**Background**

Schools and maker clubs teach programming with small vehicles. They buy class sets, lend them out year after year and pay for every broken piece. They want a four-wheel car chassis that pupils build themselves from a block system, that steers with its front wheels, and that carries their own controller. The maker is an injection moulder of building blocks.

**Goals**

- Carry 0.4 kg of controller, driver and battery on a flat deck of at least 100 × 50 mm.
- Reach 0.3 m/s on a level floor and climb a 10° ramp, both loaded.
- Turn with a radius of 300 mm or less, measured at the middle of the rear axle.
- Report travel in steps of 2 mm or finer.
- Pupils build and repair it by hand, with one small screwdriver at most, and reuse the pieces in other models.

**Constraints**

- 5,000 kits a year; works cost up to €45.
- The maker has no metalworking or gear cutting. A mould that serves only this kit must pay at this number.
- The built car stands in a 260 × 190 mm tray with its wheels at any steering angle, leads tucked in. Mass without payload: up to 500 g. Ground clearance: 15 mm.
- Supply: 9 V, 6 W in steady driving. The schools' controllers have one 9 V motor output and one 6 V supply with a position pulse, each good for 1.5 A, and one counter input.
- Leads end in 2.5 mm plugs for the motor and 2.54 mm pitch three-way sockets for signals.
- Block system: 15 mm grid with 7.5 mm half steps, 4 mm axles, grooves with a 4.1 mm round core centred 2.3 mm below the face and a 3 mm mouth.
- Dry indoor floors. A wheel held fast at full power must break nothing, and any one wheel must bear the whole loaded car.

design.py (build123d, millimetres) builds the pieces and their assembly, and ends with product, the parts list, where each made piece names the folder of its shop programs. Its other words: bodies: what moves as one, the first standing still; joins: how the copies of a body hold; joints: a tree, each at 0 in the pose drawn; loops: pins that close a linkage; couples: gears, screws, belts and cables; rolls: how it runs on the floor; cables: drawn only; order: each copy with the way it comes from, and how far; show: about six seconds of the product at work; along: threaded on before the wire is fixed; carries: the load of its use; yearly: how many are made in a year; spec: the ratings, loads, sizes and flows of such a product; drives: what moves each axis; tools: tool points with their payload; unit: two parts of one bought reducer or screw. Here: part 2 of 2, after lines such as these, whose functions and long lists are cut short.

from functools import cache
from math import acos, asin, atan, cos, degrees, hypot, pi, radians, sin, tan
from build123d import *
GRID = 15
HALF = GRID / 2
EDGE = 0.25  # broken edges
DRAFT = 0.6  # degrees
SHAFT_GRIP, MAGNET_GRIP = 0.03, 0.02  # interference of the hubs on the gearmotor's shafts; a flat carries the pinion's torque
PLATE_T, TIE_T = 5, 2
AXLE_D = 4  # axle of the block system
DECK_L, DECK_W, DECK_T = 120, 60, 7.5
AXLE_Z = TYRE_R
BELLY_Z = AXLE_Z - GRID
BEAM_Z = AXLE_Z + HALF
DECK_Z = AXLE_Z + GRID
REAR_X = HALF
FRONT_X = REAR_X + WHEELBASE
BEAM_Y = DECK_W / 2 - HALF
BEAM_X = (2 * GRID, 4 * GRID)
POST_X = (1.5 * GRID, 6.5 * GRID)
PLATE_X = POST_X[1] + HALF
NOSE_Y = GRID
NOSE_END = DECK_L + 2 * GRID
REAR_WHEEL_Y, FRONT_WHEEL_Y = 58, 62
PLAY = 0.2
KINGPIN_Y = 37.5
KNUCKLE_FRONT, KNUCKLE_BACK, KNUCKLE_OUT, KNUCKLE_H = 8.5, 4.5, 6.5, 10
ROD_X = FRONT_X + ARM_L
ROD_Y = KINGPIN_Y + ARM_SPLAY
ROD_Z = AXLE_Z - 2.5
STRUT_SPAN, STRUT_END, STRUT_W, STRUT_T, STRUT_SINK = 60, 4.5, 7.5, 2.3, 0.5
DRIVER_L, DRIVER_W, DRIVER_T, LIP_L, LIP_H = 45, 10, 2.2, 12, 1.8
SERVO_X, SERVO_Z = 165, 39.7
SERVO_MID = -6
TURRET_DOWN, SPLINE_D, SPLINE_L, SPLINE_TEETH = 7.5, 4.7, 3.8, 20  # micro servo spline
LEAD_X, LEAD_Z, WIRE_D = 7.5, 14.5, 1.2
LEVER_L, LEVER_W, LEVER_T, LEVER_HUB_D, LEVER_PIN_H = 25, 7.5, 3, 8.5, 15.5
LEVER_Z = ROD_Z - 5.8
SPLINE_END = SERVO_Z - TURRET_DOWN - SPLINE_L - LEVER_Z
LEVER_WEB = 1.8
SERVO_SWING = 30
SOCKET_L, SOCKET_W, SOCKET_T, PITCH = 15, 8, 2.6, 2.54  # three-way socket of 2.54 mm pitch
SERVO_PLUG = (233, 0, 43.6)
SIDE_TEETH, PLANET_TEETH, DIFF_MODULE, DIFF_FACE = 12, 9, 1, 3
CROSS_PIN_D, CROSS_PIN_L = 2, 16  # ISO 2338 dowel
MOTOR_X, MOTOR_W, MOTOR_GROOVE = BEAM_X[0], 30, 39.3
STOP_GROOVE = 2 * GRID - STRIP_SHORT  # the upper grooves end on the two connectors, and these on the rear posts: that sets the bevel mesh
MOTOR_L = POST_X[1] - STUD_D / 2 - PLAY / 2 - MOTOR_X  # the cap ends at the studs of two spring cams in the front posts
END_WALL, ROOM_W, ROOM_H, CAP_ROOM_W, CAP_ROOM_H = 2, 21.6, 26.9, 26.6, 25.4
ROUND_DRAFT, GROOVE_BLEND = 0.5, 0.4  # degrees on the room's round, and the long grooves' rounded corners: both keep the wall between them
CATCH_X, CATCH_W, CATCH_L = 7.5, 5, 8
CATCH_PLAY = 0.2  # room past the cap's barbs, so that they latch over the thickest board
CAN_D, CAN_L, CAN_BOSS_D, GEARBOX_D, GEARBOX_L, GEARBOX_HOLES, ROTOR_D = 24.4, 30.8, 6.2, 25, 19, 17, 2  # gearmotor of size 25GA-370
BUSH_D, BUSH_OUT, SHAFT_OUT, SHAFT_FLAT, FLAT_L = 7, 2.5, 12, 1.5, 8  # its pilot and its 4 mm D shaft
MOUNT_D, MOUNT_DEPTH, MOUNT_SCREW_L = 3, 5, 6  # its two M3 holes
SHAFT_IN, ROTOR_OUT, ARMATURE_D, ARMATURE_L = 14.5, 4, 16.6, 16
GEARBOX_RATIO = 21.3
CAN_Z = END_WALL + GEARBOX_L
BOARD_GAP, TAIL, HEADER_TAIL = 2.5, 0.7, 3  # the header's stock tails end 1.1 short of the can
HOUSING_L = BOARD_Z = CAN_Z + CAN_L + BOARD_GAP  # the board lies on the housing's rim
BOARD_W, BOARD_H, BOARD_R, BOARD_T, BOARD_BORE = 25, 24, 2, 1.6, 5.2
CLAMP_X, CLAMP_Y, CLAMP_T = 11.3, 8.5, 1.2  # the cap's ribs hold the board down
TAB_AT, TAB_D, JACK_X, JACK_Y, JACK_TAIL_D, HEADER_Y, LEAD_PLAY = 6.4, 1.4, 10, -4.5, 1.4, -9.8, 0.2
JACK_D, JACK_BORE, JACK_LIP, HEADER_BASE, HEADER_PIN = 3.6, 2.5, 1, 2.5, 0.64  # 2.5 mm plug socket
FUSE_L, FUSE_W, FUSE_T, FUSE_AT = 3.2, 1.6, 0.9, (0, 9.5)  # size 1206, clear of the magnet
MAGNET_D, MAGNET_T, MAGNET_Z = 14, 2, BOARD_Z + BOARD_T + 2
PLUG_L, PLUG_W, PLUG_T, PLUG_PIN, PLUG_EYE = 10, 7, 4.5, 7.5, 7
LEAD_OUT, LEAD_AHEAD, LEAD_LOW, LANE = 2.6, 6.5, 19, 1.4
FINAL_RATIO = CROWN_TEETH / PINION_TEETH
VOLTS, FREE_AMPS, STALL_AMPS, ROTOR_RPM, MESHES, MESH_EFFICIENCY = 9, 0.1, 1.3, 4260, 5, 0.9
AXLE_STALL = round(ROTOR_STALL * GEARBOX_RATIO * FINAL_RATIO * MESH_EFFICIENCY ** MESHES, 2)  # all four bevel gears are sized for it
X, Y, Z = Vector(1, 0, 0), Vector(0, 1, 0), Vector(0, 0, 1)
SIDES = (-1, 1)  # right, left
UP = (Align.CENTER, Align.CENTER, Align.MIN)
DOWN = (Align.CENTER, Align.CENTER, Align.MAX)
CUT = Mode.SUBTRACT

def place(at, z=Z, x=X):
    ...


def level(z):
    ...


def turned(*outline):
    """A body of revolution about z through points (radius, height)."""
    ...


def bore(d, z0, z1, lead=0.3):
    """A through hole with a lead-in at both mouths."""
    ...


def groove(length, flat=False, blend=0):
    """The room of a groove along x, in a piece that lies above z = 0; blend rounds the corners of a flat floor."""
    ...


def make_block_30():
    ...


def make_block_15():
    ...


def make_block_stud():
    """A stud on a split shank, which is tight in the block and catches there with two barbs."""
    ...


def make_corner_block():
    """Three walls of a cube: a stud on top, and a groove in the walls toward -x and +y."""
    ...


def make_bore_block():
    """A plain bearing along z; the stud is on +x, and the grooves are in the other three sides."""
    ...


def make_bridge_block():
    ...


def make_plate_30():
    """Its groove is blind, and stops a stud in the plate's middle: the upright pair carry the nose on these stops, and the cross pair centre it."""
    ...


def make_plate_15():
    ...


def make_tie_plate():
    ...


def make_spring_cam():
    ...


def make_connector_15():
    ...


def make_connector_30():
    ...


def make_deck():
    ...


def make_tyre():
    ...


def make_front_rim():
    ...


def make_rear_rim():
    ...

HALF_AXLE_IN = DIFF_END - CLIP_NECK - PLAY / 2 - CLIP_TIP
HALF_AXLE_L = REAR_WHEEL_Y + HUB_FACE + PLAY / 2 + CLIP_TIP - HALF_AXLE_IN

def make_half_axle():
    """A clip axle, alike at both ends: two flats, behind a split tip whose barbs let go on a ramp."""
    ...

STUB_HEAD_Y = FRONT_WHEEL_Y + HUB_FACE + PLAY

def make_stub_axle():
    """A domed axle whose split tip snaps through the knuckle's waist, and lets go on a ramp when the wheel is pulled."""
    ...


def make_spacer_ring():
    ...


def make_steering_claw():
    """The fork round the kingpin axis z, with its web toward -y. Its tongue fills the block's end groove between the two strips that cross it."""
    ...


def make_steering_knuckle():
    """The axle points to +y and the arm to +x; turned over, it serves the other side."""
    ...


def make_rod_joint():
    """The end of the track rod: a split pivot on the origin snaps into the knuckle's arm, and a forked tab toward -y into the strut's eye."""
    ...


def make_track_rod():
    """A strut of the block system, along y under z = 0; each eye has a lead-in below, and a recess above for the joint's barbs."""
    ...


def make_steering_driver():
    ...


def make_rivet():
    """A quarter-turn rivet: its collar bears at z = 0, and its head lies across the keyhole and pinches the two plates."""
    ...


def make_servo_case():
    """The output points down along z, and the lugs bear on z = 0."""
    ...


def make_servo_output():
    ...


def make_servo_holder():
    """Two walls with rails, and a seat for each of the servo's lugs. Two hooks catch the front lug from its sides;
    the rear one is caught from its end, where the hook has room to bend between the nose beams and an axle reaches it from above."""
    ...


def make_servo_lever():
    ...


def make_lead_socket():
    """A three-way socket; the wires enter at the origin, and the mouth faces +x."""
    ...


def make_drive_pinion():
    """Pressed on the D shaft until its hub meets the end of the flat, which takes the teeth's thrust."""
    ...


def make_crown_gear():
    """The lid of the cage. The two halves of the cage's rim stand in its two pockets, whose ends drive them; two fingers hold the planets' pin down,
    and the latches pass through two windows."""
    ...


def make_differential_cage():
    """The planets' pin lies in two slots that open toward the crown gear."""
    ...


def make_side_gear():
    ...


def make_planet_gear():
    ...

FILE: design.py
# ---------------------------------------------------------------- encoder gearmotor; z runs from the output face into the housing


def motor_room():
    """The inside of the housing."""
    depth = HOUSING_L - END_WALL
    with BuildPart() as room:
        with BuildSketch(level(END_WALL)):
            RectangleRounded(ROOM_W, ROOM_H, 0.6)
        extrude(amount=depth, taper=-DRAFT + 0.05)
        r = GEARBOX_D / 2 + 0.05
        add(turned((0, END_WALL), (r, END_WALL), (r + depth * tan(radians(ROUND_DRAFT)), HOUSING_L), (0, HOUSING_L)))
    return room.part


def motor_grooves():
    """Two long grooves below, for the corner blocks' studs, and two shorter ones above."""
    return [place((side * MOTOR_W / 2, row * HALF, length / 2), -side * X, Z) * groove(length, flat=True, blend=blend)
            for side in SIDES for row, length, blend in zip(SIDES, (MOTOR_GROOVE, STOP_GROOVE), (GROOVE_BLEND, 0))]


def make_motor_housing():
    """The gearbox's bush pilots in the end wall, and two screws draw its face against it."""
    with BuildPart() as housing:
        Box(MOTOR_W, MOTOR_W, HOUSING_L, align=UP)
        chamfer(housing.edges(), EDGE)
        add(motor_grooves(), mode=CUT)
        add(motor_room(), mode=CUT)
        add(bore(BUSH_D + PLAY / 2, 0, END_WALL), mode=CUT)
        with GridLocations(GEARBOX_HOLES, 0, 2, 1):
            Cylinder(MOUNT_D / 2 + PLAY, END_WALL, align=UP, mode=CUT)
        with Locations((0, 0, HOUSING_L - CATCH_L + 2.5)):
            with GridLocations(2 * CATCH_X, MOTOR_W, 2, 2):
                Box(CATCH_W + 0.2, 4, 2.8, align=DOWN, mode=CUT)
    return housing.part


def make_motor_cap():
    """It closes the housing at z = 0; four catches reach into the windows there. Four ribs hold the board on the housing's rim,
    and a lip over each socket takes the pull of its plug."""
    depth, out = MOTOR_L - HOUSING_L, ROOM_H / 2 + 0.35
    with BuildPart() as cap:
        Box(MOTOR_W, MOTOR_W, depth, align=UP)
        chamfer(cap.edges(), EDGE)
        for side in SIDES:
            with BuildSketch(Plane.YZ.offset(side * CATCH_X)):
                catch = 2.5 - CATCH_PLAY - CATCH_L
                Polygon((12, 0), (12, -CATCH_L), (out - 0.3, -CATCH_L), (out + 0.55, catch - 0.5), (out + 0.55, catch), (out, catch), (out, 0), align=None)
                mirror(about=Plane.YZ)
            extrude(amount=CATCH_W / 2, both=True)
        with BuildSketch(level(-CATCH_L)):
            RectangleRounded(CAP_ROOM_W, CAP_ROOM_H, 1.5)
        extrude(amount=CATCH_L + depth - END_WALL, taper=DRAFT, mode=CUT)
        with BuildSketch(level(depth - END_WALL)):
            with GridLocations(CLAMP_X + MOTOR_W / 2 - 1, 2 * CLAMP_Y, 2, 2):
                Rectangle(MOTOR_W / 2 - 1 - CLAMP_X, CLAMP_T)
        extrude(amount=BOARD_T + END_WALL - depth, taper=DRAFT)
        with BuildSketch(level(depth)):
            with Locations(*JACKS):
                Circle(JACK_BORE / 2 + PLAY)
            with Locations((0, HEADER_Y)):
                Rectangle(SOCKET_W + 0.6, SOCKET_T + 0.6)
        extrude(amount=-END_WALL, mode=CUT)
        with Locations(*[(x, y, depth - JACK_LIP) for x, y in JACKS]):
            Cylinder(JACK_D / 2 + PLAY, END_WALL - JACK_LIP, align=DOWN, mode=CUT)
    return cap.part


TABS = [(side * TAB_AT, side * TAB_AT) for side in SIDES]
JACKS = [(side * JACK_X, JACK_Y) for side in SIDES]  # low, so that the plugs pull out under the cross plates
HEADER = [(k * PITCH, HEADER_Y) for k in (-1, 0, 1)]


def make_encoder_board():
    with BuildPart() as board:
        with BuildSketch():
            RectangleRounded(BOARD_W, BOARD_H, BOARD_R)
            Circle(BOARD_BORE / 2, mode=CUT)
            with Locations(*TABS):
                Circle((TAB_D + LEAD_PLAY) / 2, mode=CUT)
            with Locations(*JACKS):
                Circle((JACK_TAIL_D + LEAD_PLAY) / 2, mode=CUT)
            with Locations(*HEADER):
                Circle(0.5, mode=CUT)
        extrude(amount=BOARD_T)
    return board.part


def make_gearbox():
    """The case of the gearmotor's four steel spur stages, with its mounting face on z = 0; its wheels aren't drawn."""
    r, bush = GEARBOX_D / 2, BUSH_D / 2
    with BuildPart() as case:
        add(turned((0, -BUSH_OUT), (bush - 0.3, -BUSH_OUT), (bush, 0.3 - BUSH_OUT), (bush, 0), (r - 0.4, 0), (r, 0.4), (r, GEARBOX_L), (0, GEARBOX_L)))
        Cylinder(AXLE_D / 2 + 0.02, 2 * GEARBOX_L, mode=CUT)
        with GridLocations(GEARBOX_HOLES, 0, 2, 1):
            Cylinder(MOUNT_D / 2, MOUNT_DEPTH, align=UP, mode=CUT)
    return case.part


def make_gearbox_shaft():
    r = AXLE_D / 2
    with BuildPart() as shaft:
        add(turned((0, -SHAFT_OUT), (r - 0.3, -SHAFT_OUT), (r, 0.3 - SHAFT_OUT), (r, SHAFT_IN), (0, SHAFT_IN)))
        with Locations((SHAFT_FLAT, 0, FLAT_L - SHAFT_OUT)):
            Box(AXLE_D, AXLE_D, FLAT_L, align=(Align.MIN, Align.CENTER, Align.MAX), mode=CUT)
    return shaft.part


def make_motor_can():
    """The stator of the brushed motor, with its face on z = 0."""
    r, boss = CAN_D / 2, CAN_BOSS_D / 2
    with BuildPart() as can:
        add(turned((0, 0), (r - 0.6, 0), (r, 0.6), (r, CAN_L), (boss, CAN_L), (boss, CAN_L + 2), (0, CAN_L + 2)))
        Cylinder(ROTOR_D / 2 + 0.03, 3 * CAN_L, mode=CUT)
        add(turned((0, 1.5), (6.5, 1.5), (6.5, 3.5), (ARMATURE_D / 2 + 0.3, 3.5), (ARMATURE_D / 2 + 0.3, CAN_L - 2), (0, CAN_L - 2)), mode=CUT)
        with Locations(*[(x, y, CAN_L) for x, y in TABS]):
            Cylinder(TAB_D / 2, BOARD_GAP + BOARD_T + TAIL, align=UP)
    return can.part


def make_motor_rotor():
    with BuildPart() as rotor:
        with Locations((0, 0, -ROTOR_OUT)):
            Cylinder(ROTOR_D / 2, MAGNET_Z + MAGNET_T - CAN_Z + ROTOR_OUT, align=UP)
        chamfer(rotor.edges().filter_by(GeomType.CIRCLE), 0.2)
        with BuildSketch(level(6)):
            Circle(ARMATURE_D / 2)
            with PolarLocations(ARMATURE_D / 2, 3):
                Rectangle(4, 1.6, mode=CUT)
        extrude(amount=ARMATURE_L)
        end = 6 + ARMATURE_L
        add(turned((0, 1.6), (2, 1.6), (2, 4), (6, 4), (6, end + 2), (2.2, end + 2), (2.2, CAN_L - 2.1), (0, CAN_L - 2.1)))  # windings and commutator
    return rotor.part


def make_encoder_magnet():
    with BuildPart() as magnet:
        Cylinder(MAGNET_D / 2, MAGNET_T, align=UP)
        Cylinder((ROTOR_D - MAGNET_GRIP) / 2, MAGNET_T, align=UP, mode=CUT)
    return magnet.part


def make_planet_pin():
    with BuildPart() as pin:
        Cylinder(CROSS_PIN_D / 2, CROSS_PIN_L, align=UP)
        chamfer(pin.edges().filter_by(GeomType.CIRCLE), 0.2)
    return pin.part


def pan_screw(d, length, head_d, head_h):
    r, head = d / 2, head_d / 2
    with BuildPart() as screw:
        add(turned((0, -length), (r - 0.25, -length), (r, 0.25 - length), (r, 0), (head, 0), (head, 0.45 * head_h), (0.6 * head, head_h), (0, head_h)))
        with Locations((0, 0, head_h)):
            Box(d, d / 4, d, mode=CUT)
            Box(d / 4, d, d, mode=CUT)
    return screw.part


def make_motor_screw():
    return pan_screw(MOUNT_D, MOUNT_SCREW_L, 5.6, 2.4)


def make_lever_screw():
    return pan_screw(2, 5, 4, 1.6)


def make_motor_socket():
    length = MOTOR_L - JACK_LIP - BOARD_Z - BOARD_T
    with BuildPart() as jack:
        Cylinder(JACK_D / 2, length, align=UP)
        Cylinder(JACK_TAIL_D / 2, BOARD_T + TAIL, align=DOWN)
        with Locations((0, 0, length)):
            Cylinder(JACK_BORE / 2, PLUG_PIN - JACK_LIP + 0.5, align=DOWN, mode=CUT)
    return jack.part


def make_encoder_header():
    with BuildPart() as header:
        Box(3 * PITCH, HEADER_BASE, HEADER_BASE, align=UP)
        with Locations((0, 0, -HEADER_TAIL)):
            with GridLocations(PITCH, 0, 3, 1):
                Box(HEADER_PIN, HEADER_PIN, HEADER_TAIL + HEADER_BASE + 6, align=UP)
    return header.part


def make_motor_fuse():
    with BuildPart() as fuse:
        Box(FUSE_L, FUSE_W, FUSE_T, align=UP)
    return fuse.part


def make_plug():
    """A 2.5 mm plug with its pin under z = 0; a screw clamps the wire in the cross hole."""
    with BuildPart() as plug:
        Box(PLUG_T, PLUG_W, PLUG_L, align=UP)
        chamfer(plug.edges(), 0.4)
        r = (JACK_BORE + 0.05) / 2
        add(turned((0, 0), (r, 0), (r, 0.6 - PLUG_PIN), (r - 0.4, -PLUG_PIN), (0, -PLUG_PIN)))
        with Locations((0, 0, PLUG_EYE)):
            Cylinder(WIRE_D / 2 + 0.2, PLUG_W, rotation=(90, 0, 0), mode=CUT)
        with Locations((0, 0, PLUG_L)):
            Cylinder(1.5, 1, mode=CUT)
            Box(0.5, 3, 2, mode=CUT)
    return plug.part


# ---------------------------------------------------------------- places


MOTOR = place((MOTOR_X, 0, AXLE_Z), X, Y)
DIFFERENTIAL = place((REAR_X, 0, AXLE_Z), Y, Z)
REAR_TURNS = (Rot(0, 0, 0), Rot(0, 0, 180 / SIDE_TEETH))  # the planets' teeth are odd, so the left side gear stands half a tooth further on


def in_motor(z, at=(0, 0)):
    return MOTOR * Pos(*at, z)


def corner(at, stud_way, walls):
    """A corner block's place, from the way its stud points and the ways its two grooves face."""
    first, second = walls
    return place(at, stud_way, -first if stud_way.cross(-first).dot(second) > 0 else -second)


BLOCK_30_AT = [
    *[place((x, s * BEAM_Y, BELLY_Z)) for x in POST_X for s in SIDES],  # 1 to 4: posts
    *[place((x, s * BEAM_Y, BEAM_Z), X, -s * Z) for x in BEAM_X for s in SIDES],  # 5 to 8: side beams
    *[place((NOSE_END, s * NOSE_Y, AXLE_Z), -X, s * Z) for s in SIDES],  # 9, 10: lower nose beams
    *[place((DECK_L, s * NOSE_Y, DECK_Z), X, Z) for s in SIDES],  # 11, 12: upper nose beams
]
BLOCK_15_AT = [
    *[place((FRONT_X, s * BEAM_Y, AXLE_Z), -s * Y, Z) for s in SIDES],  # 1, 2: front axle
    place((DECK_L + HALF, HALF, AXLE_Z), -Y, Z),  # 3: nose tie
]
STUD_AT = [*[at * Pos(0, 0, 2 * GRID) for at in BLOCK_30_AT], *[at * Pos(0, 0, GRID) for at in BLOCK_15_AT]]
CORNER_AT = [
    *[corner((MOTOR_X + HALF, s * BEAM_Y, AXLE_Z - HALF), -s * Y, (Z, -X)) for s in SIDES],  # 1, 2: motor
    *[corner((POST_X[0], s * (BEAM_Y + GRID), AXLE_Z), -s * Y, (-X, -Z)) for s in SIDES],  # 3, 4: outer bearings
    *[corner((FRONT_X, s * NOSE_Y, DECK_Z), Z, (-X, -s * Y)) for s in SIDES],  # 5, 6: servo
]
BORE_BLOCK_AT = [
    *[place((REAR_X, s * y, AXLE_Z), Y) for y in (BEAM_Y, BEAM_Y + GRID) for s in SIDES],  # 1 to 4: rear bearings
    place((DECK_L + HALF, 0, DECK_Z), X, Y),  # 5: nose
]
PLATE_30_AT = [
    *[place((PLATE_X, s * BEAM_Y, BEAM_Z), -X, -s * Y) for s in SIDES],  # 1, 2: across
    *[place((DECK_L - PLATE_T, s * NOSE_Y, BEAM_Z), -X, -Z) for s in SIDES],  # 3, 4: upright
]
SPRING_CAM_AT = [
    *[place((MOTOR_X, s * BEAM_Y, z), X, Z) for z in (BEAM_Z, BEAM_Z - GRID) for s in SIDES],  # 1 to 4: rear posts
    *[place((MOTOR_X + HALF, s * BEAM_Y, AXLE_Z), -Z) for s in SIDES],  # 5, 6: side beams
    *[place((REAR_X, s * y, BEAM_Z)) for y in (BEAM_Y, BEAM_Y + GRID) for s in SIDES],  # 7 to 10: bearings
    *[place((REAR_X, s * BEAM_Y, DECK_Z), Z, Y) for s in SIDES],  # 11, 12: deck
    *[place((FRONT_X + HALF, s * NOSE_Y, AXLE_Z), X, Y) for s in SIDES],  # 13, 14: front, free for sensors
    *[place((POST_X[1], s * MOTOR_W / 2, BEAM_Z), -s * Y, Z) for s in SIDES],  # 15, 16: their studs take the motor's thrust
]
CONNECTOR_15_AT = [
    *[place((NOSE_END, s * NOSE_Y, AXLE_Z), X, Y) for s in SIDES],  # 1, 2: front axle
    place((DECK_L + HALF, HALF, AXLE_Z), Y),  # 3: nose tie
    place((DECK_L + HALF, -HALF, DECK_Z), Y),  # 4: nose bore block
]
CONNECTOR_30_AT = [
    *[place((MOTOR_X + STOP_GROOVE / 2, s * MOTOR_W / 2, BEAM_Z), Y) for s in SIDES],  # 1, 2: motor, against the rear posts
    *[place((DECK_L + GRID, s * NOSE_Y, BEAM_Z)) for s in SIDES],  # 3, 4: nose beams
]
WHEEL_AT = [(x, s * y, AXLE_Z) for x, y in ((REAR_X, REAR_WHEEL_Y), (FRONT_X, FRONT_WHEEL_Y)) for s in SIDES]
FREE_PLUGS = [Vector(x, BEAM_Y - 2.5, LEAD_LOW + LANE) for x in (82, 63)]  # the leads' free ends lie under the left side beam
PLUG_AT = [(in_motor(MOTOR_L, jack), place(eye - X * PLUG_EYE, X, Z)) for jack, eye in zip(JACKS, FREE_PLUGS)]
ENCODER_PLUG = Vector(MOTOR_X + BOARD_Z + BOARD_T + HEADER_BASE + SOCKET_L, 0, AXLE_Z + HEADER_Y)
ENCODER_END = Vector(72, BEAM_Y + 4.5, 27)

if __name__ == "__main__":
    block_30, block_15, block_stud = make_block_30(), make_block_15(), make_block_stud()
    corner_block, bore_block, bridge_block = make_corner_block(), make_bore_block(), make_bridge_block()
    plate_30, plate_15, spring_cam = make_plate_30(), make_plate_15(), make_spring_cam()
    connector_15, connector_30, tie_plate = make_connector_15(), make_connector_30(), make_tie_plate()
    tyre, front_rim, rear_rim = make_tyre(), make_front_rim(), make_rear_rim()
    half_axle, stub_axle, spacer_ring = make_half_axle(), make_stub_axle(), make_spacer_ring()
    claw, knuckle, rod_joint, rivet = make_steering_claw(), make_steering_knuckle(), make_rod_joint(), make_rivet()
    side_gear, planet_gear = make_side_gear(), make_planet_gear()
    motor_screw, motor_socket = make_motor_screw(), make_motor_socket()
    plug, lead_socket = make_plug(), make_lead_socket()
    assembly = Compound(children=[
        Pos(DECK_L / 2, 0, DECK_Z + DECK_T / 2) * make_deck(),  # Deck-1
        *[at * block_30 for at in BLOCK_30_AT],  # Block 30
        *[at * block_15 for at in BLOCK_15_AT],  # Block 15
        *[at * block_stud for at in STUD_AT],  # Block stud
        *[at * corner_block for at in CORNER_AT],  # Corner block
        *[at * bore_block for at in BORE_BLOCK_AT],  # Bore block
        *[place((REAR_X, s * DECK_W / 2, DECK_Z - HALF / 2), Z, Y) * bridge_block for s in SIDES],  # Bridge block
        *[at * plate_30 for at in PLATE_30_AT],  # Plate 30
        *[place((PLATE_X + PLATE_T, s * NOSE_Y, BEAM_Z), -X, Z) * plate_15 for s in SIDES],  # Plate 15
        *[Pos(NOSE_END, s * NOSE_Y, AXLE_Z - HALF) * tie_plate for s in SIDES],  # Tie plate
        *[at * spring_cam for at in SPRING_CAM_AT],  # Spring cam
        *[at * connector_15 for at in CONNECTOR_15_AT],  # Connector 15
        *[at * connector_30 for at in CONNECTOR_30_AT],  # Connector 30
        MOTOR * make_motor_housing(),  # Motor housing-1
        in_motor(HOUSING_L) * make_motor_cap(),  # Motor cap-1
        in_motor(END_WALL) * make_gearbox(),  # Gearbox-1
        in_motor(END_WALL) * make_gearbox_shaft(),  # Gearbox shaft-1
        in_motor(CAN_Z) * make_motor_can(),  # Motor can-1
        in_motor(CAN_Z) * make_motor_rotor(),  # Motor rotor-1
        *[in_motor(0, (s * GEARBOX_HOLES / 2, 0)) * Rot(180, 0, 0) * motor_screw for s in SIDES],  # Motor screw
        in_motor(BOARD_Z) * make_encoder_board(),  # Encoder board-1
        in_motor(MAGNET_Z) * make_encoder_magnet(),  # Encoder magnet-1
        in_motor(BOARD_Z + BOARD_T, HEADER[1]) * make_encoder_header(),  # Encoder header-1
        in_motor(BOARD_Z + BOARD_T, FUSE_AT) * make_motor_fuse(),  # Motor fuse-1
        *[in_motor(BOARD_Z + BOARD_T, at) * motor_socket for at in JACKS],  # Motor socket
        *[at * plug for at in PLUG_AT[0]],  # Red plug
        *[at * plug for at in PLUG_AT[1]],  # Green plug
        *[at * lead_socket for at in (place(ENCODER_PLUG, Z, -X), place(ENCODER_END, Y, -X))],  # Encoder plug
        in_motor(REAR_X - MOTOR_X) * make_drive_pinion(),  # Drive pinion-1
        DIFFERENTIAL * make_differential_cage(),  # Differential cage-1
        DIFFERENTIAL * make_crown_gear(),  # Crown gear-1
        Pos(REAR_X, 0, AXLE_Z - CROSS_PIN_L / 2) * make_planet_pin(),  # Planet pin-1
        *[place((REAR_X, 0, AXLE_Z), s * Z, Y) * planet_gear for s in SIDES],  # Planet gear
        *[place((REAR_X, 0, AXLE_Z), s * Y, Z) * turn * side_gear for s, turn in zip(SIDES, REAR_TURNS)],  # Side gear
        *[place((REAR_X, s * (HALF_AXLE_IN + HALF_AXLE_L / 2), AXLE_Z), s * Y, Z) * turn * half_axle for s, turn in zip(SIDES, REAR_TURNS)],  # Half axle
        *[place(at, s * Y, Z) * turn * rear_rim for at, s, turn in zip(WHEEL_AT, SIDES, REAR_TURNS)],  # Rear rim
        *[place(at, s * Y, Z) * front_rim for at, s in zip(WHEEL_AT[2:], SIDES)],  # Front rim
        *[place(at, -Y) * Rot(0, 0, 11) * tyre for at in WHEEL_AT],  # Tyre
        *[place((FRONT_X, s * KINGPIN_Y, AXLE_Z), Z, s * X) * claw for s in SIDES],  # Steering claw
        *[place((FRONT_X, s * KINGPIN_Y, AXLE_Z), s * Z) * knuckle for s in SIDES],  # Steering knuckle
        *[place((FRONT_X, s * STUB_HEAD_Y, AXLE_Z), s * Y) * stub_axle for s in SIDES],  # Stub axle
        *[place((FRONT_X, s * (KINGPIN_Y + KNUCKLE_OUT), AXLE_Z), s * Y) * spacer_ring for s in SIDES],  # Spacer ring
        Pos(ROD_X, 0, ROD_Z) * make_track_rod(),  # Track rod-1
        *[place((ROD_X, s * ROD_Y, ROD_Z), Z, s * X) * rod_joint for s in SIDES],  # Rod joint
        Pos(ROD_X, 0, ROD_Z) * make_steering_driver(),  # Steering driver-1
        *[Pos(ROD_X, s * GRID, ROD_Z - STRUT_T) * rivet for s in SIDES],  # Rivet
        Pos(SERVO_X + SERVO_MID, 0, SERVO_Z) * make_servo_holder(),  # Servo holder-1
        Pos(SERVO_X, 0, SERVO_Z) * make_servo_case(),  # Servo case-1
        Pos(SERVO_X, 0, SERVO_Z) * make_servo_output(),  # Servo output-1
        Pos(SERVO_X, 0, LEVER_Z) * make_servo_lever(),  # Servo lever-1
        place((SERVO_X, 0, LEVER_Z + SPLINE_END - LEVER_WEB), -Z) * make_lever_screw(),  # Lever screw-1
        Pos(SERVO_PLUG) * lead_socket,  # Servo plug-1
    ])

BLACK, RED, GREY = "#2b2b2d plastic", "#d8241f plastic", "#5b5f69 plastic"
PA, POM = "PA6", "acetal (POM)"
HANDS = ((1, "right", -1), (2, "left", 1))
GEARMOTOR = f"gearmotor 25GA-370: brushed DC motor {VOLTS} V, {STALL_AMPS} A stall, {ROTOR_RPM} rpm, rear shaft for the encoder, steel spur gearbox {GEARBOX_RATIO}:1"
SERVO = "analogue micro servo, metal gears, potentiometer, 6 V 0.22 N m"


def made(name, material, finish):
    return {name: {"folder": name.lower().replace(" ", "_"), "material": material, "finish": finish}}


def bought(name, sold_as, material, finish, grams, **more):
    return {name: {"bought": sold_as, "material": material, "finish": finish, "grams": grams, **more}}


def tapped(d, pitch, x, z0, z1):
    return {"male": False, "d": d, "pitch": pitch, "from": [x, 0, z0], "to": [x, 0, z1]}


def joined(how, first, *others):
    return [[first, other, how] for other in others]


def put(names, way=None, travel=40, **more):
    step = {"put": names.split(", "), **more}
    return {**step, "from": list(way), "travel": travel} if way else step


def group(name, *steps):
    return {"group": name, "steps": list(steps)}


def hinge(name, on, moves, at, axis, **more):
    return {"name": name, "type": "hinge", "on": on, "moves": moves, "at": list(at), "axis": list(axis), **more}


def wire(finish, *way):
    return {"d": WIRE_D, "finish": finish, "through": [["frame", list(at), list(heading)] for at, heading in way]}


BLOCKS = [f"Block 30-{k + 1}" for k in range(len(BLOCK_30_AT))] + [f"Block 15-{k + 1}" for k in range(len(BLOCK_15_AT))]


def side_joins(k):
    """The joins of one side: 1 is the right, 2 the left."""
    rear_post, front_post, rear_beam, front_beam, lower_nose, upper_nose = (f"Block 30-{k + n}" for n in range(0, 12, 2))
    return [
        *joined("press", "Deck-1", f"Block stud-{k}", f"Block stud-{k + 2}", f"Spring cam-{k + 10}"),
        *joined("press", rear_post, f"Spring cam-{k}", f"Spring cam-{k + 2}", f"Corner block-{k + 2}", f"Bore block-{k}"),
        *joined("press", rear_beam, f"Spring cam-{k}", f"Spring cam-{k + 4}", f"Connector 30-{k}"),
        *joined("press", front_beam, f"Block stud-{k + 4}"),
        *joined("press", front_post, f"Block stud-{k + 6}", f"Plate 30-{k}", f"Spring cam-{k + 14}"),
        *joined("press", f"Corner block-{k}", f"Spring cam-{k + 2}", f"Spring cam-{k + 4}", "Motor housing-1"),
        *joined("press", "Motor housing-1", f"Connector 30-{k}"),
        *joined("press", f"Bore block-{k}", f"Spring cam-{k + 6}"),
        *joined("press", f"Bore block-{k + 2}", f"Spring cam-{k + 8}", f"Corner block-{k + 2}"),
        *joined("press", f"Bridge block-{k}", f"Spring cam-{k + 6}", f"Spring cam-{k + 8}", f"Spring cam-{k + 10}"),
        *joined("press", f"Plate 15-{k}", f"Plate 30-{k}", f"Plate 30-{k + 2}"),
        *joined("press", f"Plate 30-{k + 2}", f"Block stud-{k + 8}"),
        *joined("press", lower_nose, f"Connector 30-{k + 2}", f"Connector 15-{k}"),
        *joined("press", f"Tie plate-{k}", lower_nose, f"Block 15-{k}"),
        *joined("press", upper_nose, f"Connector 30-{k + 2}"),
        *joined("press", f"Corner block-{k + 4}", f"Block stud-{k + 10}", "Servo holder-1"),
        *joined("press", f"Block 15-{k}", f"Connector 15-{k}", f"Spring cam-{k + 12}", f"Steering claw-{k}"),
        *joined("snap", f"Half axle-{k}", f"Side gear-{k}", f"Rear rim-{k}"),
        *joined("snap", f"Steering knuckle-{k}", f"Stub axle-{k}", f"Steering claw-{k}"),
        *joined("snap", f"Tyre-{k}", f"Rear rim-{k}"),
        *joined("snap", f"Tyre-{k + 2}", f"Front rim-{k}"),
        *joined("snap", f"Rod joint-{k}", "Track rod-1", f"Steering knuckle-{k}"),
        *joined("solder", "Encoder board-1", f"Motor socket-{k}"),
    ]


def side_frame(k, hand, s):
    return group(
        f"{hand} side",
        put(f"@Block 30-{k}"),
        put(f"Spring cam-{k}", Z), put(f"Spring cam-{k + 2}", -Z),
        put(f"@Block 30-{k + 4}", s * Y), put(f"Spring cam-{k + 4}", X),
        put(f"Corner block-{k}", -s * Y),
        put(f"@Block 30-{k + 6}", s * Y), put(f"Connector 30-{k}", X, 60),
        put(f"@Block 30-{k + 2}", -Z),
        put(f"Corner block-{k + 2}", -Z), put(f"Bore block-{k}", -Z), put(f"Bore block-{k + 2}", s * Y),
        put(f"Spring cam-{k + 6}", -X), put(f"Spring cam-{k + 8}", -X),
        put(f"Bridge block-{k}", s * Y), put(f"Spring cam-{k + 10}", -s * Y))


def servo_wire(finish, k):
    x, y, z = SERVO_PLUG
    return wire(finish, ((SERVO_X + LEAD_X, k * WIRE_D, SERVO_Z + LEAD_Z), (1, 0, 0.1)), ((200, k * 1.5, 50.6), (1, 0, -0.28)), ((x, k * PITCH * 0.8, z), X))


def round_the_post(lane):
    """The way of a wire round the left front post; the five lie above each other, lane 0 lowest."""
    x, y, z = PLATE_X + LEAD_AHEAD, DECK_W / 2 + LEAD_OUT, LEAD_LOW + lane * LANE
    return [((x, GRID + 2, z), Y), ((x, y - 5, z), Y), ((x - 5, y, z), -X), ((PLATE_X - GRID + 1, y, z), -X)]


def motor_wire(finish, k):
    eye, end = Vector(MOTOR_X + MOTOR_L + PLUG_EYE, JACKS[k][0], AXLE_Z + JACK_Y - PLUG_W / 2), FREE_PLUGS[k] + Y * PLUG_W / 2
    drop = ((eye.X + 5, eye.Y + 1, LEAD_LOW + k * LANE), (1, 0.4, 0))
    along = [((end.X + 7, DECK_W / 2, end.Z), -X)] * k
    return wire(finish, (eye, -Z), drop, *round_the_post(k), *along, (end, -Y))


def encoder_wire(finish, k):
    return wire(finish, (ENCODER_PLUG + Y * k * PITCH, X), *round_the_post(3 + k), (ENCODER_END + Z * k * PITCH, -X))


product = {
    "name": "Building-block robot car chassis",
    "yearly": 5000,
    "pieces": {
        **made("Deck", "ABS", BLACK), **made("Block 30", PA, BLACK), **made("Block 15", PA, BLACK), **made("Block stud", POM, BLACK),
        **made("Corner block", PA, RED), **made("Bore block", PA, RED), **made("Bridge block", PA, RED),
        **made("Plate 30", PA, RED), **made("Plate 15", PA, RED), **made("Spring cam", POM, RED),
        **made("Connector 15", POM, RED), **made("Connector 30", POM, RED), **made("Tie plate", "ABS", BLACK),
        **made("Motor housing", PA, RED), **made("Motor cap", PA, RED), **made("Encoder board", "FR4", "green"),
        **made("Drive pinion", "PA6-GF30", BLACK), **made("Crown gear", POM, BLACK), **made("Differential cage", POM, BLACK),
        **made("Side gear", PA, BLACK), **made("Planet gear", POM, BLACK), **made("Half axle", POM, BLACK),
        **made("Rear rim", "ABS", GREY), **made("Front rim", "ABS", GREY), **made("Tyre", "TPE", "#2a2a2b rubber"),
        **made("Steering claw", PA, RED), **made("Steering knuckle", POM, RED), **made("Stub axle", POM, BLACK), **made("Spacer ring", PA, BLACK),
        **made("Track rod", PA, BLACK), **made("Rod joint", PA, BLACK), **made("Steering driver", PA, RED), **made("Rivet", POM, RED),
        **made("Servo holder", POM, BLACK), **made("Servo lever", POM, BLACK),
        **bought("Gearbox", GEARMOTOR, "steel", "zinc steel", 28, threads=[tapped(MOUNT_D, 0.5, s * GEARBOX_HOLES / 2, 0, MOUNT_DEPTH) for s in SIDES]),
        **bought("Gearbox shaft", GEARMOTOR, "steel", "steel", 3),
        **bought("Motor can", GEARMOTOR, "steel", "zinc steel", 33),
        **bought("Motor rotor", GEARMOTOR, "steel", "copper", 20),
        **bought("Servo case", SERVO, "ABS", "#333335 plastic", 12),
        **bought("Servo output", SERVO, "brass", "brass", 1, threads=[tapped(2, 0.4, 0, -TURRET_DOWN - SPLINE_L, 5 - TURRET_DOWN - SPLINE_L)]),
        **bought("Servo plug", "three-way socket 2.54 mm, 3 A", PA, BLACK, 0.5),
        **bought("Encoder plug", "three-way socket 2.54 mm, 3 A", PA, BLACK, 0.5),
        **bought("Encoder header", "pin header 1 x 3, 2.54 mm, 3 mm tails, 3 A", PA, BLACK, 0.2),
        **bought("Motor fuse", "self-resetting PTC fuse, size 1206, 16 V, holds 0.35 A, trips at 0.75 A, at most 1.2 ohm", "FR4", BLACK, 0.02),
        **bought("Encoder magnet", "six-pole encoder disc 14 x 2, plastic-bonded ferrite", PA, "#3a3a3a plastic", 1.1),
        **bought("Motor socket", "miniature socket 2.5 mm for boards, 3 A", "brass", "brass", 0.5),
        **bought("Red plug", "miniature plug 2.5 mm with screw clamp, 3 A", PA, RED, 0.9),
        **bought("Green plug", "miniature plug 2.5 mm with screw clamp, 3 A", PA, "#2f8f3a plastic", 0.9),
        "Planet pin": {"bought": f"ISO2338 {CROSS_PIN_D}x{CROSS_PIN_L}"},
        "Motor screw": {"bought": f"ISO7045 M{MOUNT_D}x{MOUNT_SCREW_L}"}, "Lever screw": {"bought": "ISO7045 M2x5"},  # both with a locking nylon patch
    },
    "bodies": {
        "frame": ["Deck-1"],
        "rotor": ["Motor rotor-1", "Encoder magnet-1"],
        "output": ["Gearbox shaft-1", "Drive pinion-1"],
        "differential": ["Differential cage-1", "Crown gear-1", "Planet pin-1"],
        "lower planet": ["Planet gear-1"], "upper planet": ["Planet gear-2"],
        "lever": ["Servo output-1", "Servo lever-1", "Lever screw-1"],
        "track rod": ["Track rod-1", "Rod joint-1", "Rod joint-2", "Steering driver-1", "Rivet-1", "Rivet-2"],
        **{f"{hand} rear wheel": [f"Side gear-{k}", f"Half axle-{k}", f"Rear rim-{k}", f"Tyre-{k}"] for k, hand, s in HANDS},
        **{f"{hand} knuckle": [f"Steering knuckle-{k}", f"Stub axle-{k}", f"Spacer ring-{k}"] for k, hand, s in HANDS},
        **{f"{hand} front wheel": [f"Front rim-{k}", f"Tyre-{k + 2}"] for k, hand, s in HANDS},
    },
    "joins": [
        *[[block, f"Block stud-{k + 1}", "snap"] for k, block in enumerate(BLOCKS)],
        *side_joins(1), *side_joins(2),
        *joined("press", "Block stud-15", "Block 30-9"), *joined("press", "Connector 15-3", "Block 15-3", "Block 30-10"),
        *joined("press", "Bore block-5", "Block 30-12"), *joined("press", "Connector 15-4", "Bore block-5", "Block 30-11"),
        *joined("snap", "Motor housing-1", "Motor cap-1"),
        *joined("press", "Motor rotor-1", "Encoder magnet-1"), *joined("press", "Gearbox shaft-1", "Drive pinion-1"),
        *joined("solder", "Encoder board-1", "Motor can-1", "Encoder header-1", "Motor fuse-1"),
        *joined("press", "Motor socket-1", "Red plug-1"), *joined("press", "Motor socket-2", "Green plug-1"),
        *joined("press", "Encoder header-1", "Encoder plug-1"),
        *joined("snap", "Differential cage-1", "Crown gear-1"),
        *joined("snap", "Servo holder-1", "Servo case-1"), *joined("press", "Servo output-1", "Servo lever-1"),
    ],
    "joints": [
        hinge("rear axle", "frame", "differential", (REAR_X, 0, AXLE_Z), Y),
        hinge("output", "frame", "output", (MOTOR_X, 0, AXLE_Z), X),
        hinge("rotor", "frame", "rotor", (MOTOR_X + CAN_Z, 0, AXLE_Z), X),
        *[hinge(f"{hand} rear wheel", "differential", f"{hand} rear wheel", WHEEL_AT[k - 1], Y) for k, hand, s in HANDS],
        *[hinge(name, "differential", name, (REAR_X, 0, AXLE_Z), Z) for name in ("lower planet", "upper planet")],
        hinge("steering", "frame", "lever", (SERVO_X, 0, LEVER_Z), Z, range=[-SERVO_SWING, SERVO_SWING]),
        *[hinge(f"{hand} kingpin", "frame", f"{hand} knuckle", (FRONT_X, s * KINGPIN_Y, AXLE_Z), Z) for k, hand, s in HANDS],
        hinge("track rod", "left knuckle", "track rod", (ROD_X, ROD_Y, AXLE_Z), Z),
        *[hinge(f"{hand} front wheel", f"{hand} knuckle", f"{hand} front wheel", WHEEL_AT[k + 1], Y) for k, hand, s in HANDS],
    ],
    "loops": [
        {"between": ["track rod", "right knuckle"], "at": [ROD_X, -ROD_Y, AXLE_Z], "axis": list(Z)},
        {"between": ["track rod", "lever"], "type": "slot", "at": [SERVO_X + LEVER_L, 0, ROD_Z + DRIVER_T / 2], "axis": list(Z), "along": list(X)},
    ],

    "couples": [
        {"follows": "output", "drive": "rear axle", "ratio": -FINAL_RATIO, "between": ["Drive pinion-1", "Crown gear-1"]},
        {"follows": "rotor", "drive": "output", "ratio": GEARBOX_RATIO, "between": ["Motor rotor-1", "Gearbox shaft-1"], "unit": True},
        {"follows": "upper planet", "drive": "left rear wheel", "ratio": -SIDE_TEETH / PLANET_TEETH, "between": ["Planet gear-2", "Side gear-2"]},
        {"follows": "lower planet", "drive": "left rear wheel", "ratio": SIDE_TEETH / PLANET_TEETH, "between": ["Planet gear-1", "Side gear-2"]},
        {"follows": "right rear wheel", "drive": "upper planet", "ratio": PLANET_TEETH / SIDE_TEETH, "between": ["Side gear-1", "Planet gear-2"]},
    ],
    "drives": [
        {"joint": "rear axle", "by": ["Motor can-1", "Motor rotor-1"], "rated": 0.09, "peak": AXLE_STALL, "speed": 646, "brake": False},
        {"joint": "steering", "by": ["Servo case-1", "Servo output-1"], "rated": 0.07, "peak": 0.22, "speed": 545, "brake": False},
    ],
    "rolls": {"along": list(X), "driven_by": "rear axle",
              "wheels": [["rear axle", "Tyre-1"], ["rear axle", "Tyre-2"], ["right front wheel", "Tyre-3"], ["left front wheel", "Tyre-4"]]},
    "tools": [{"on": "Deck-1", "at": [DECK_L / 2, 0, DECK_Z + DECK_T], "payload_kg": 0.4}],
    "carries": [{"on": ["Deck-1"], "newtons": 4}],
    # The kit has no supply: the user's controller, with its battery switch and fuse, takes the free end of each lead.
    # 9 V, 1.3 A at stall, from a bridge of 1.5 A: red and green leads, the two sockets and the encoder board's tracks to the motor's tabs, the red one through the motor fuse.
    # 3.3 to 9 V, 10 mA: three-core encoder lead to the header, for the Hall latch; its pulses go back to a counter input.
    # 4.8 to 6 V, 1.2 A at stall, from a regulator of 1.5 A: brown and red cores of the servo lead; the orange core carries the control pulses.
    # The leads are sold longer than they are drawn (the servo's is 240), and come with their free plugs on them
    "cables": [
        *[servo_wire(finish, k) for k, finish in enumerate(("#b9794a plastic", "#d8241f plastic", "#f5b800 plastic"), -1)],
        *[motor_wire(finish, k) for k, finish in enumerate((RED, "#2f8f3a plastic"))],
        *[encoder_wire(finish, k) for k, finish in enumerate(("#2f8f3a plastic", RED, BLACK), -1)],
    ],
    "order": [
        *[group(block, put(block), put(f"Block stud-{k + 1}", Plane(STUD_AT[k]).z_dir, 12)) for k, block in enumerate(BLOCKS)],
        group("board", put("Encoder board-1"), put("Encoder header-1, Motor fuse-1, Motor socket-1, Motor socket-2", X, 10)),
        group("gearmotor",
              put("Motor housing-1"), put("Gearbox-1, Gearbox shaft-1, Motor can-1, Motor rotor-1", X, 70), put("Motor screw-1, Motor screw-2", -X, 15),
              put("@board", X, 15), put("Encoder magnet-1", X, 15), put("Motor cap-1", X, 25), put("Drive pinion-1", -X, 15)),
        *[side_frame(*hand) for hand in HANDS],
        group("planets", put("Planet pin-1"), put("Planet gear-1", -Z, 10), put("Planet gear-2", Z, 10)),
        group("differential", put("Differential cage-1"), put("Side gear-1", Y), put("@planets", Y), put("Side gear-2", Y), put("Crown gear-1", Y)),
        *[group(f"{hand} axle end", put(f"@Block 15-{k}"), put(f"Spring cam-{k + 12}", s * Y), put(f"Steering claw-{k}", -X)) for k, hand, s in HANDS],
        group("nose",
              put("@Block 30-9"), put("@Block 15-3", -X), put("Connector 15-3", -X), put("@Block 30-10", X),
              put("Connector 30-3, Connector 30-4", X), put("@Block 30-11", X), put("@Block 30-12", X), put("Bore block-5", X), put("Connector 15-4", X),
              put("Plate 30-3, Plate 30-4", Z), put("Corner block-5, Corner block-6", Z), put("Servo holder-1", -Z), put("Servo case-1, Servo output-1", Z),
              put("Tie plate-1, Tie plate-2", X),
              *[step for k, hand, s in HANDS for step in (put(f"Connector 15-{k}", s * Y), put(f"@{hand} axle end", s * Y))]),
        group("track rod",
              put("Track rod-1"), put("Rod joint-1, Rod joint-2", -Z, 10), put("Steering driver-1", Z, 10),
              *[put(f"Rivet-{k}", -Z, 15, turn={"at": [ROD_X, s * GRID, ROD_Z], "axis": list(Z), "angle": 90}) for k, hand, s in HANDS]),
        *[group(f"{hand} rear wheel", put(f"Rear rim-{k}"), put(f"Tyre-{k}", s * Y, 30)) for k, hand, s in HANDS],
        *[group(f"{hand} front wheel", put(f"Front rim-{k}"), put(f"Tyre-{k + 2}", s * Y, 30)) for k, hand, s in HANDS],
        *[group(f"{hand} cross plate", put(f"Plate 30-{k}"), put(f"Plate 15-{k}", -s * Y, 30)) for k, hand, s in HANDS],
        put("Deck-1"),
        *[put(f"@{hand} side", s * Y) for k, hand, s in HANDS],
        put("@differential", -X), put("Half axle-1", -Y, 50), put("Half axle-2", Y, 50),
        put("@gearmotor", X, 110), put("Spring cam-15, Spring cam-16", -Z), *[put(f"@{hand} cross plate", -Z) for k, hand, s in HANDS],
        put("Red plug-1, Green plug-1, Encoder plug-1", X, 35), put("@nose", -Z, 50),
        *[put(f"Steering knuckle-{k}", X, 20) for k, hand, s in HANDS],
        put("@track rod", -Z, 20), put("Servo lever-1", -Z, 25), put("Lever screw-1", -Z, 15),
        *[step for k, hand, s in HANDS for step in (put(f"Spacer ring-{k}", s * Y, 10), put(f"@{hand} front wheel", s * Y),
                                                    put(f"Stub axle-{k}", s * Y, 50), put(f"@{hand} rear wheel", s * Y))],
        put("Servo plug-1", Z, 30), put("Red plug-2, Green plug-2, Encoder plug-2", -Z, 30),
    ],
    "show": [
        {"move": {"rear axle": 360}, "seconds": 1.5},
        {"move": {"steering": SERVO_SWING}, "seconds": 0.7},
        {"move": {"rear axle": 540, "left rear wheel": -45}, "seconds": 1},
        {"move": {"steering": -SERVO_SWING}, "seconds": 1},
        {"move": {"rear axle": 720, "left rear wheel": 0}, "seconds": 1},
        {"move": {"steering": 0, "rear axle": 900}, "seconds": 1},
    ],
    "spec": {"grams": 400, "volts": VOLTS, "watts": 6},
}
